Subject: Straight tube union for our liquid chromatographs

We need a small straight union that joins two capillaries in a high-pressure liquid chromatograph, to extend a line or to bridge the column's place while the system is flushed. We expect to take 20,000 a year and aim to pay about 15 dollars each.

Customers use their own tubes, nuts and ferrules, so both ends must be standard 10-32 coned ports. That means a UNF-2B thread, full to 5 mm deep, and a 40 degree seat on the cone that measures 4.1 mm across at 5 mm deep. A ferrule's tip lands about 8.1 mm deep, and the tube must stop 2 to 3.3 mm past it. Tubes measure 1.55 to 1.62 mm outside, mostly with a 0.25 mm bore. Ferrules are 3.0 to 3.7 mm long.

The union must work at 1,200 bar with steel ferrules and stand three times that without bursting. It may add no more than 0.5 microlitres between the tube ends. It sees water, methanol, acetonitrile, ethanol and buffers, and is autoclaved at 121 C.

Technicians tighten polymer fittings by hand, in gloves, and steel ones with a spanner, up to 2 N m. They need at least 7 mm of full grip on each side of our tubing clip. The clip is 5 mm wide, holds round parts of 7.0 to 7.5 mm, and must not let the union slide out lengthwise. Service kits carry 1/4, 5/16 and 3/8 in open spanners. The space allows 31 mm of length, and since the union often hangs on its tubes, it should stay under 12 g.

The maker is a general precision shop with milling, grinding, turning, spark erosion, presses and welding. It buys in castings, mouldings, forgings, heat treatment and surface finishing.

**Design reasoning**

## What the pressure and the spanner ask

The customer's fittings fix most of each port. What stays open is what lies between the ports, the outside, the material and the way it is made.

I rate the union at 1,379 bar (20,000 psi), above the 1,200 bar asked. Three loads follow:

- **Thrust on a joint.** A ferrule's tip lands where the cone is about 1.84 mm across. Allowing 2 mm for the swaged ring, the liquid pushes outward with π/4 × 2² × 137.9 = 433 N.
- **Preload.** A steel fitting at 2 N m pulls on the thread with roughly 2,000 / (0.2 × 4.83) = 2,070 N. This is the larger load.
- **Wall stress.** With 2 mm inside and 7.94 mm outside, the equivalent stress at the bore is √3 × 137.9 × 15.8 / 14.8 = 255 MPa. At 1,200 bar it is 222 MPa.

## One piece, with a web between the tubes

| Option | Result at the brief's limits | Verdict |
|---|---|---|
| One body, two blind ports, a web with a fine hole | Each tube has its own stop; no seal beyond the two ferrules | Chosen |
| One body bored through at tube size, the tubes butting | No fixed stop, so the first tube can take the second one's room; at 28 mm long, 11.8 mm of clearance round the tubes holds 0.158 × 11.8 = 1.9 µL unswept | Rejected |
| Two screwed halves with an insert | Adds joints to seal at 1,200 bar, and more pieces to pay for | Rejected |
| Standard ports with a 0.5 mm web | Almost no swept volume, but 20.9 mm long: beside the clip's neck only 6.0 mm of full grip is left, and 7 is asked | Rejected |
| Thin web at full length, with deeper ports | The tube stops about 5.6 mm past the ferrule's tip, outside the 2 to 3.3 mm allowed | Rejected |

The chosen body is 28 mm long. The neck and two 7 mm grips, with their chamfers and blends, need about 22.9 mm. A web as long as the neck brings that to 2 × 10.2 + 6.4 = 26.8 mm, and the space allows 31. Two ports 10.2 mm deep leave a web of 28 − 20.4 = 7.6 mm.

## A hole that continues the capillary

The through hole is 0.25 mm, the same as most of the tubes' bores, so the liquid meets no step in diameter. It holds π/4 × 0.25² × 7.6 = 0.37 µL. A 0.4 mm hole, which is much easier to drill, would hold 0.96 µL and break the limit.

The hole is 30 diameters long and starts at the floor of a deep, narrow port. A drill that slender can snap and scrap a body whose ports are finished. Spark erosion puts no cutting force on the tool, so I burn the hole in one pass from one port.

## The port, from mouth to tube stop

- **Mouth and thread.** A 90 degree countersink, 5.7 mm across, leads the nut in. The thread is full to 5 mm, with one pitch of run-out beyond it.
- **Room for the tap.** The 4.1 mm core goes on to 6.45 mm, which leaves about 0.65 mm beyond the tap's tip. It removes the wide end of the standard cone, clear of the ferrule's sealing tip.
- **Lead-in.** A 90 degree cone joins the core to the seat. A flat step there would catch the tube's tip.
- **Seat.** The 40 degree cone runs from 2.44 mm across at 7.28 mm deep to the pilot, which it meets at 8.37 mm. The ferrule's tip lands 0.27 mm before its end.
- **Pilot.** It is 1.65 mm H9, so 1.650 to 1.675 mm. The largest tube, 1.62 mm, passes with 0.03 mm to spare. The flat floor at 10.2 mm stops the tube 2.1 mm past the ferrule's tip.

A 40 degree form tool cuts the seat, in the same chucking as the thread. It is a special, but 40,000 ports a year share it. A small boring bar would do without one, but 1.87 mm is the least it can enter at that depth. The straight cone would then end at 8.06 mm, just short of the ferrule's tip, and a rounded foot would stand up to 0.05 mm proud of the standard cone.

The thread has ample strength. With a nut 4.8 mm in, about 4.4 mm is engaged below the countersink. Counting half the cylinder as metal, it yields in shear at π × 4.83 × 4.4 / 2 × 297 MPa = 9.9 kN, against about 2.5 kN of preload and thrust together.

## Hexagons for hands, a neck for the clip

The hexagon is 7.94 mm across flats, for the 5/16 in spanner. A 1/4 in bar would leave only 0.33 mm of wall beside the countersink, and is too thin for the clip. A 3/8 in bar adds 24 mm² over 21 mm of hexagon, or 4.0 g, which takes a union of this length to about 13 g.

The neck is 7.3 mm across and 6.4 mm long at its foot, with 6.0 mm of plain cylinder between the root radii. The 5 mm clip fits there, and a square shoulder at each end stands in the way of sliding, 0.32 mm high at the flats and 0.75 mm at the corners. A springy clip might ride up a sloped one. The neck lies wholly over the web, so it thins no port wall. If someone holds the far hexagon, 2 N m twists it with only 16 × 2,000 / (π × 7.3³) = 26 MPa.

The corners are turned down to 8.8 mm and blended into the chamfers and shoulders, which suits gloved fingers.

## Hardened 316, because soft bar would yield

Annealed 316 yields at about 205 MPa, below the 222 MPa reached at 1,200 bar. PEEK, at about 100 MPa, is further off. Titanium is strong enough, but costs more to buy and cut, and can crack in dry methanol. Strain-hardened 316 bar with a yield of 515 MPa gives a factor of 2.0 at the full rating, and suits the listed solvents and the autoclave.

| Piece | Count | Material | Process | What it asks of the shape |
|---|---|---|---|---|
| Body | 1 | Stainless steel 316, strain-hardened hexagon bar, passivated | Sawn, turned in two collet set-ups, tumbled, through hole spark-eroded | Stock size across flats; neck smaller than the flats, with a radius at its root; equal ports |

Drawn hexagon bar needs no milled flats. Metal injection moulding could form the outside at 20,000 a year, but the ports would still need machining and the sintered metal would be soft. Each set-up finishes a whole port, so seat, pilot and thread run true to one another, and one set of tools serves both ends.

Tumbling comes before the hole is made, so that no debris packs into it. Abrasive slurry is then pumped through to remove the eroded skin, and the body is washed and passivated.

## No bought parts, nothing to assemble

The body is made from bar alone and takes no bought parts. The shop gauges the threads, checks the pilots with 1.650 mm go and 1.675 mm no-go pins, inspects the seats under a lens, proves the hole open and bags the body. The user slides nut and ferrule onto a tube, bottoms it, tightens the nut, does the same at the other end and tests the line.

## Check against the brief

| Target | Verdict |
|---|---|
| 10-32 coned ports, tube stop 2 to 3.3 mm past the tip | Thread met: full to 5 mm. Stop at 2.1 mm as drawn, but not yet assured: the port's depth needs a tolerance that keeps it between 10.1 and 11.4 mm. Seat to be lengthened, then tested with ferrules, as its cone starts only at 7.28 mm |
| Tubes of 1.55 to 1.62 mm | Met: smallest pilot 1.650 mm |
| Ferrules of 3.0 to 3.7 mm | To be tested: see below |
| 1,200 bar | To be tested: the wall, under the liquid alone, and the thread have margin, the seal must be proved |
| Three times that without bursting | To be tested: the wall should go fully plastic near 1.155 × 515 × ln(7.94 / 2) = 820 MPa, or 8,200 bar |
| 0.5 µL between tube ends | Met as drawn: 0.37 µL. The hole still needs a tolerance that keeps it within 0.28 mm after the slurry, as ports only 10.1 mm deep would lengthen it to 7.8 mm |
| Solvents, buffers and 121 C | Solvents and 121 C met: all 316, no polymer. Buffers to be tested, as chloride salts can pit 316 |
| 7 mm of grip each side | Met: 9.5 mm of full hexagon |
| Clip | Fit met: 7.3 mm neck, 6.0 mm of cylinder. Hold lengthwise to be tested on the clip, whose edges may be rounded, though the shoulders are square above their 0.2 mm root radius. If it rides up, the neck must be thinner, down to 7.0 mm |
| Spanner and 2 N m | Spanner fit and thread met: 5/16 in, thread load about a quarter of its strength. Seat not shown: a steel ferrule puts 2,070 N on π/4 × (2.44² − 1.84²) = 2.0 mm², about 1,000 MPa before friction, against a yield of 515 MPa. A shallower core, which lengthens the cone, must be worked out before release, then tested |
| 31 mm and 12 g | Met: 28 mm and 9 g |
| 15 dollars | Not costed; stock hexagon and one set of port tools serve it, but the seat's form tool is a special. The shop must price it at 20,000 a year, spark erosion included, before release |

The weak spots are trade-offs I accept, though the seat's short cone must first be lengthened, and it and the 3.0 mm ferrule must pass their tests:

- The long web buys grip with swept volume. A thin-web union would add far less.
- The clearance round each tube is unswept. In the pilot it holds 0.29 µL with nominal tube, and 0.59 µL with 1.55 mm tube at the largest pilot size; about 0.11 µL more lies just ahead of the ferrule.
- The room for the tap takes the wide end of the standard cone, which leaves a seat 8.37 − 7.28 = 1.09 mm long.
- The nut's nose can go in to about 5.5 mm. A 3.0 mm ferrule therefore has only about half a turn after finger-tight. If that doesn't seal, the thread must run deeper, which competes with the shallower core that the seat needs.
- The spark-eroded hole is likely to be the dearest step.
- 316 does not stand hydrochloric acid.

design.py (build123d, millimetres) builds the pieces and their assembly, and ends with product, the parts list, where each made piece names the folder of its shop programs. Its other words: bodies: what moves as one, the first standing still; order: each copy with the way it comes from, and how far; yearly: how many are made in a year; spec: the ratings, loads, sizes and flows of such a product; tolerances: datums, sizes and fits that matter, by piece.

FILE: design.py
"""HPLC tube union: a one-piece 316 body with a 10-32 coned port at each end, for 1/16 in tube."""
from math import radians, sin, tan

from build123d import *


# Outside
LENGTH = 28
ACROSS_FLATS = 7.94  # takes a 5/16 in spanner
CORNER_D = 8.8  # the hexagon's corners are turned to narrow lands
FACE_D = 7.7
END_CHAMFER = (CORNER_D - FACE_D) / 2  # 45 degrees
WAIST_D = 7.3
WAIST_LENGTH = 6.4
SHOULDER_R = 0.3  # rounds the shoulders at the hexagon's corners, and tumbling dulls their edges along the flats; they are square, so that the clip can't ride up them
ROOT_R = 0.2
LAND_R = 1  # blends each land into its end chamfer

# Port: 10-32 UNF-2B coned port for 1/16 in tube; the far one is its mirror image
MOUTH_D = 5.7  # 90 degree countersink
THREAD_D = 4.83
PITCH = 0.794
THREAD_DEPTH = 5  # of full thread; the seat lies on the standard's cone, which leaves the core at this depth
RUN_OUT = PITCH  # part-cut thread beyond it, which takes the nut's chamfered nose
CORE_D = 4.1  # tap drill
CORE_DEPTH = 6.45
LEAD_IN_ANGLE = 90  # included; steers the tube from the core into the seat
SEAT_ANGLE = 40  # included; a ferrule's tip seals on this cone about 8.1 deep
PILOT_D = 1.65  # centres the tube
PORT_DEPTH = 10.2  # to the flat floor that stops the tube, 2.1 past the ferrule's tip
THROUGH_D = 0.25  # holds 0.37 microlitres between the two floors

END = LENGTH / 2
MOUTH_DEPTH = (MOUTH_D - THREAD_D) / 2
SEAT_SLOPE = tan(radians(SEAT_ANGLE / 2))
LEAD_IN_SLOPE = tan(radians(LEAD_IN_ANGLE / 2))
SEAT_START = CORE_DEPTH + (CORE_DEPTH - THREAD_DEPTH) * SEAT_SLOPE / (LEAD_IN_SLOPE - SEAT_SLOPE)  # where the lead-in meets the cone
SEAT_D = CORE_D - 2 * (SEAT_START - THREAD_DEPTH) * SEAT_SLOPE
SEAT_DEPTH = THREAD_DEPTH + (CORE_D - PILOT_D) / 2 / SEAT_SLOPE  # where the cone meets the pilot
WEB = LENGTH - 2 * PORT_DEPTH
AXIS_HEIGHT = ACROSS_FLATS / 2


def make_body():
    with BuildPart() as body:
        # Hexagon bar
        with BuildSketch(Plane.YZ):
            RegularPolygon(ACROSS_FLATS / 2, 6, major_radius=False)
        extrude(amount=END, both=True)

        # Turned outline: waist, shoulders, corner lands and end chamfers
        with BuildSketch() as outline:
            Polygon(
                (0, 0),
                (END, 0),
                (END, FACE_D / 2),
                (END - END_CHAMFER, CORNER_D / 2),
                (WAIST_LENGTH / 2, CORNER_D / 2),
                (WAIST_LENGTH / 2, WAIST_D / 2),
                (0, WAIST_D / 2),
                align=None,
            )
            fillet(outline.vertices().sort_by_distance((END - END_CHAMFER, CORNER_D / 2))[0], LAND_R)
            fillet(outline.vertices().sort_by_distance((WAIST_LENGTH / 2, CORNER_D / 2))[0], SHOULDER_R)
            fillet(outline.vertices().sort_by_distance((WAIST_LENGTH / 2, WAIST_D / 2))[0], ROOT_R)
            mirror(about=Plane.YZ)
        revolve(axis=Axis.X, mode=Mode.INTERSECT)

        # Both ports: countersink, thread, run-out, plain bore, lead-in and seat, then the pilot
        with BuildSketch():
            Polygon(
                (END - PORT_DEPTH, 0),
                (END, 0),
                (END, MOUTH_D / 2),
                (END - MOUTH_DEPTH, THREAD_D / 2),
                (END - THREAD_DEPTH, THREAD_D / 2),
                (END - THREAD_DEPTH - RUN_OUT, CORE_D / 2),
                (END - CORE_DEPTH, CORE_D / 2),
                (END - SEAT_START, SEAT_D / 2),
                (END - SEAT_DEPTH, PILOT_D / 2),
                (END - PORT_DEPTH, PILOT_D / 2),
                align=None,
            )
            mirror(about=Plane.YZ)
        revolve(axis=Axis.X, mode=Mode.SUBTRACT)

        # Through hole
        with BuildSketch(Plane.YZ):
            Circle(THROUGH_D / 2)
        extrude(amount=WEB / 2, both=True, mode=Mode.SUBTRACT)
    return body.part


if __name__ == "__main__":
    assembly = Compound(children=[
        Location((0, 0, AXIS_HEIGHT)) * make_body(),  # Body-1
    ])

RATED_BAR = 1379
WEIGHT = 0.09  # N
MOUTH = [END, 0, AXIS_HEIGHT]
NEAR_HEXAGON = [(END + WAIST_LENGTH / 2) / 2, 0, AXIS_HEIGHT]
TURNS_IN = 5  # of a nut behind a ferrule 3.7 long, from the first thread to finger-tight; tight, its nose stands 4.8 in
FINGER_TIGHT = 360 * TURNS_IN
TIGHT = FINGER_TIGHT + 180

product = {
    "name": "Stainless steel HPLC tube union",
    "yearly": 20000,
    "pieces": {
        "Body": {
            "folder": "body", "finish": "stainless steel",
            "material": "stainless steel 316",  # the rating needs it as strain-hardened bar, ASTM A479 level 2, yield 515 MPa
            "threads": [{"male": False, "d": THREAD_D, "pitch": PITCH, "from": [side * END, 0, 0], "to": [side * (END - THREAD_DEPTH), 0, 0]} for side in (1, -1)],
        },
    },
    "bodies": {"body": ["Body-1"]},
    "order": [{"put": ["Body-1"]}],
    # The pilots pass the largest tube and keep the unswept ring round it small
    "tolerances": {"Body": {"features": [{"at": [side * (END - (SEAT_DEPTH + PORT_DEPTH) / 2), 0, 0], "d": PILOT_D, "size": "H9"} for side in (1, -1)]}},
    "spec": {
        "size": [LENGTH, CORNER_D, ACROSS_FLATS],
        "grams": 9,
        "mates": [["Body-1", "10-32 port"]],
        "wetted": ["Body-1"],
        "meets": ["water", "methanol", "acetonitrile", "ethanol", "autoclave"],
        "range_c": [4, 121],
        "bar": RATED_BAR,
        "loads": [{"in": "Body-1", "bar": RATED_BAR}],
        "flows": [{"of": "water", "bar": RATED_BAR, "in": [1 - END, 0, AXIS_HEIGHT], "out": [END - 1, 0, AXIS_HEIGHT], "bore": THROUGH_D}],
        # Tubes, nuts and ferrules are the user's, and both ports are worked alike. The curves are estimates for usual fittings
        "acts": [
            {"act": "lift", "mate": "bench", "from": 0, "to": 50, "grip": "Body-1", "at": NEAR_HEXAGON,
             "by": ["weight"], "curve": [[0, WEIGHT], [50, WEIGHT]], "source": "worked"},
            {"act": "push tube to the stop", "mate": "1/16 in capillary", "from": 0, "to": PORT_DEPTH, "hold": "Body-1", "at": MOUTH,
             "by": ["tube rubbing in the pilot", "tube on the pilot's floor"],
             "curve": [[0, 0], [SEAT_DEPTH, 0.1], [PORT_DEPTH - 0.1, 0.3], [PORT_DEPTH, 3]], "source": "worked"},
            # A polymer fitting, tightened by hand, holds about 350 bar
            {"act": "fitting nut", "mate": "10-32 fitting", "from": 0, "to": TIGHT, "hold": "Body-1", "at": MOUTH,
             "by": ["thread friction", "ferrule wedged in the seat"],
             "curve": [[0, 5], [FINGER_TIGHT, 20], [TIGHT, 550]], "source": "worked"},
            # The full rating takes a steel ferrule and two spanners instead
            {"act": "swage steel ferrule by spanner", "mate": "10-32 fitting", "from": FINGER_TIGHT, "to": TIGHT, "hold": "Body-1", "at": MOUTH,
             "by": ["thread friction", "ferrule swaged onto the tube"],
             "curve": [[FINGER_TIGHT, 20], [TIGHT, 2000]], "source": "worked"},
            # The polymer fitting; a steel one breaks away by spanner, at about 1300 N mm
            {"act": "fitting nut loosen", "mate": "10-32 fitting", "from": TIGHT, "to": 0, "hold": "Body-1", "at": MOUTH,
             "by": ["thread friction", "ferrule wedged in the seat"],
             "curve": [[TIGHT, 350], [TIGHT - 90, 20], [0, 5]], "source": "worked"},
            {"act": "pull tube out", "mate": "1/16 in capillary", "from": PORT_DEPTH, "to": 0, "hold": "Body-1", "at": MOUTH,
             "by": ["ferrule sticking in the seat", "tube rubbing in the pilot"],
             "curve": [[PORT_DEPTH, 3], [PORT_DEPTH - 0.2, 0.3], [SEAT_DEPTH, 0.1], [0, 0]], "source": "worked"},
        ],
    },
}
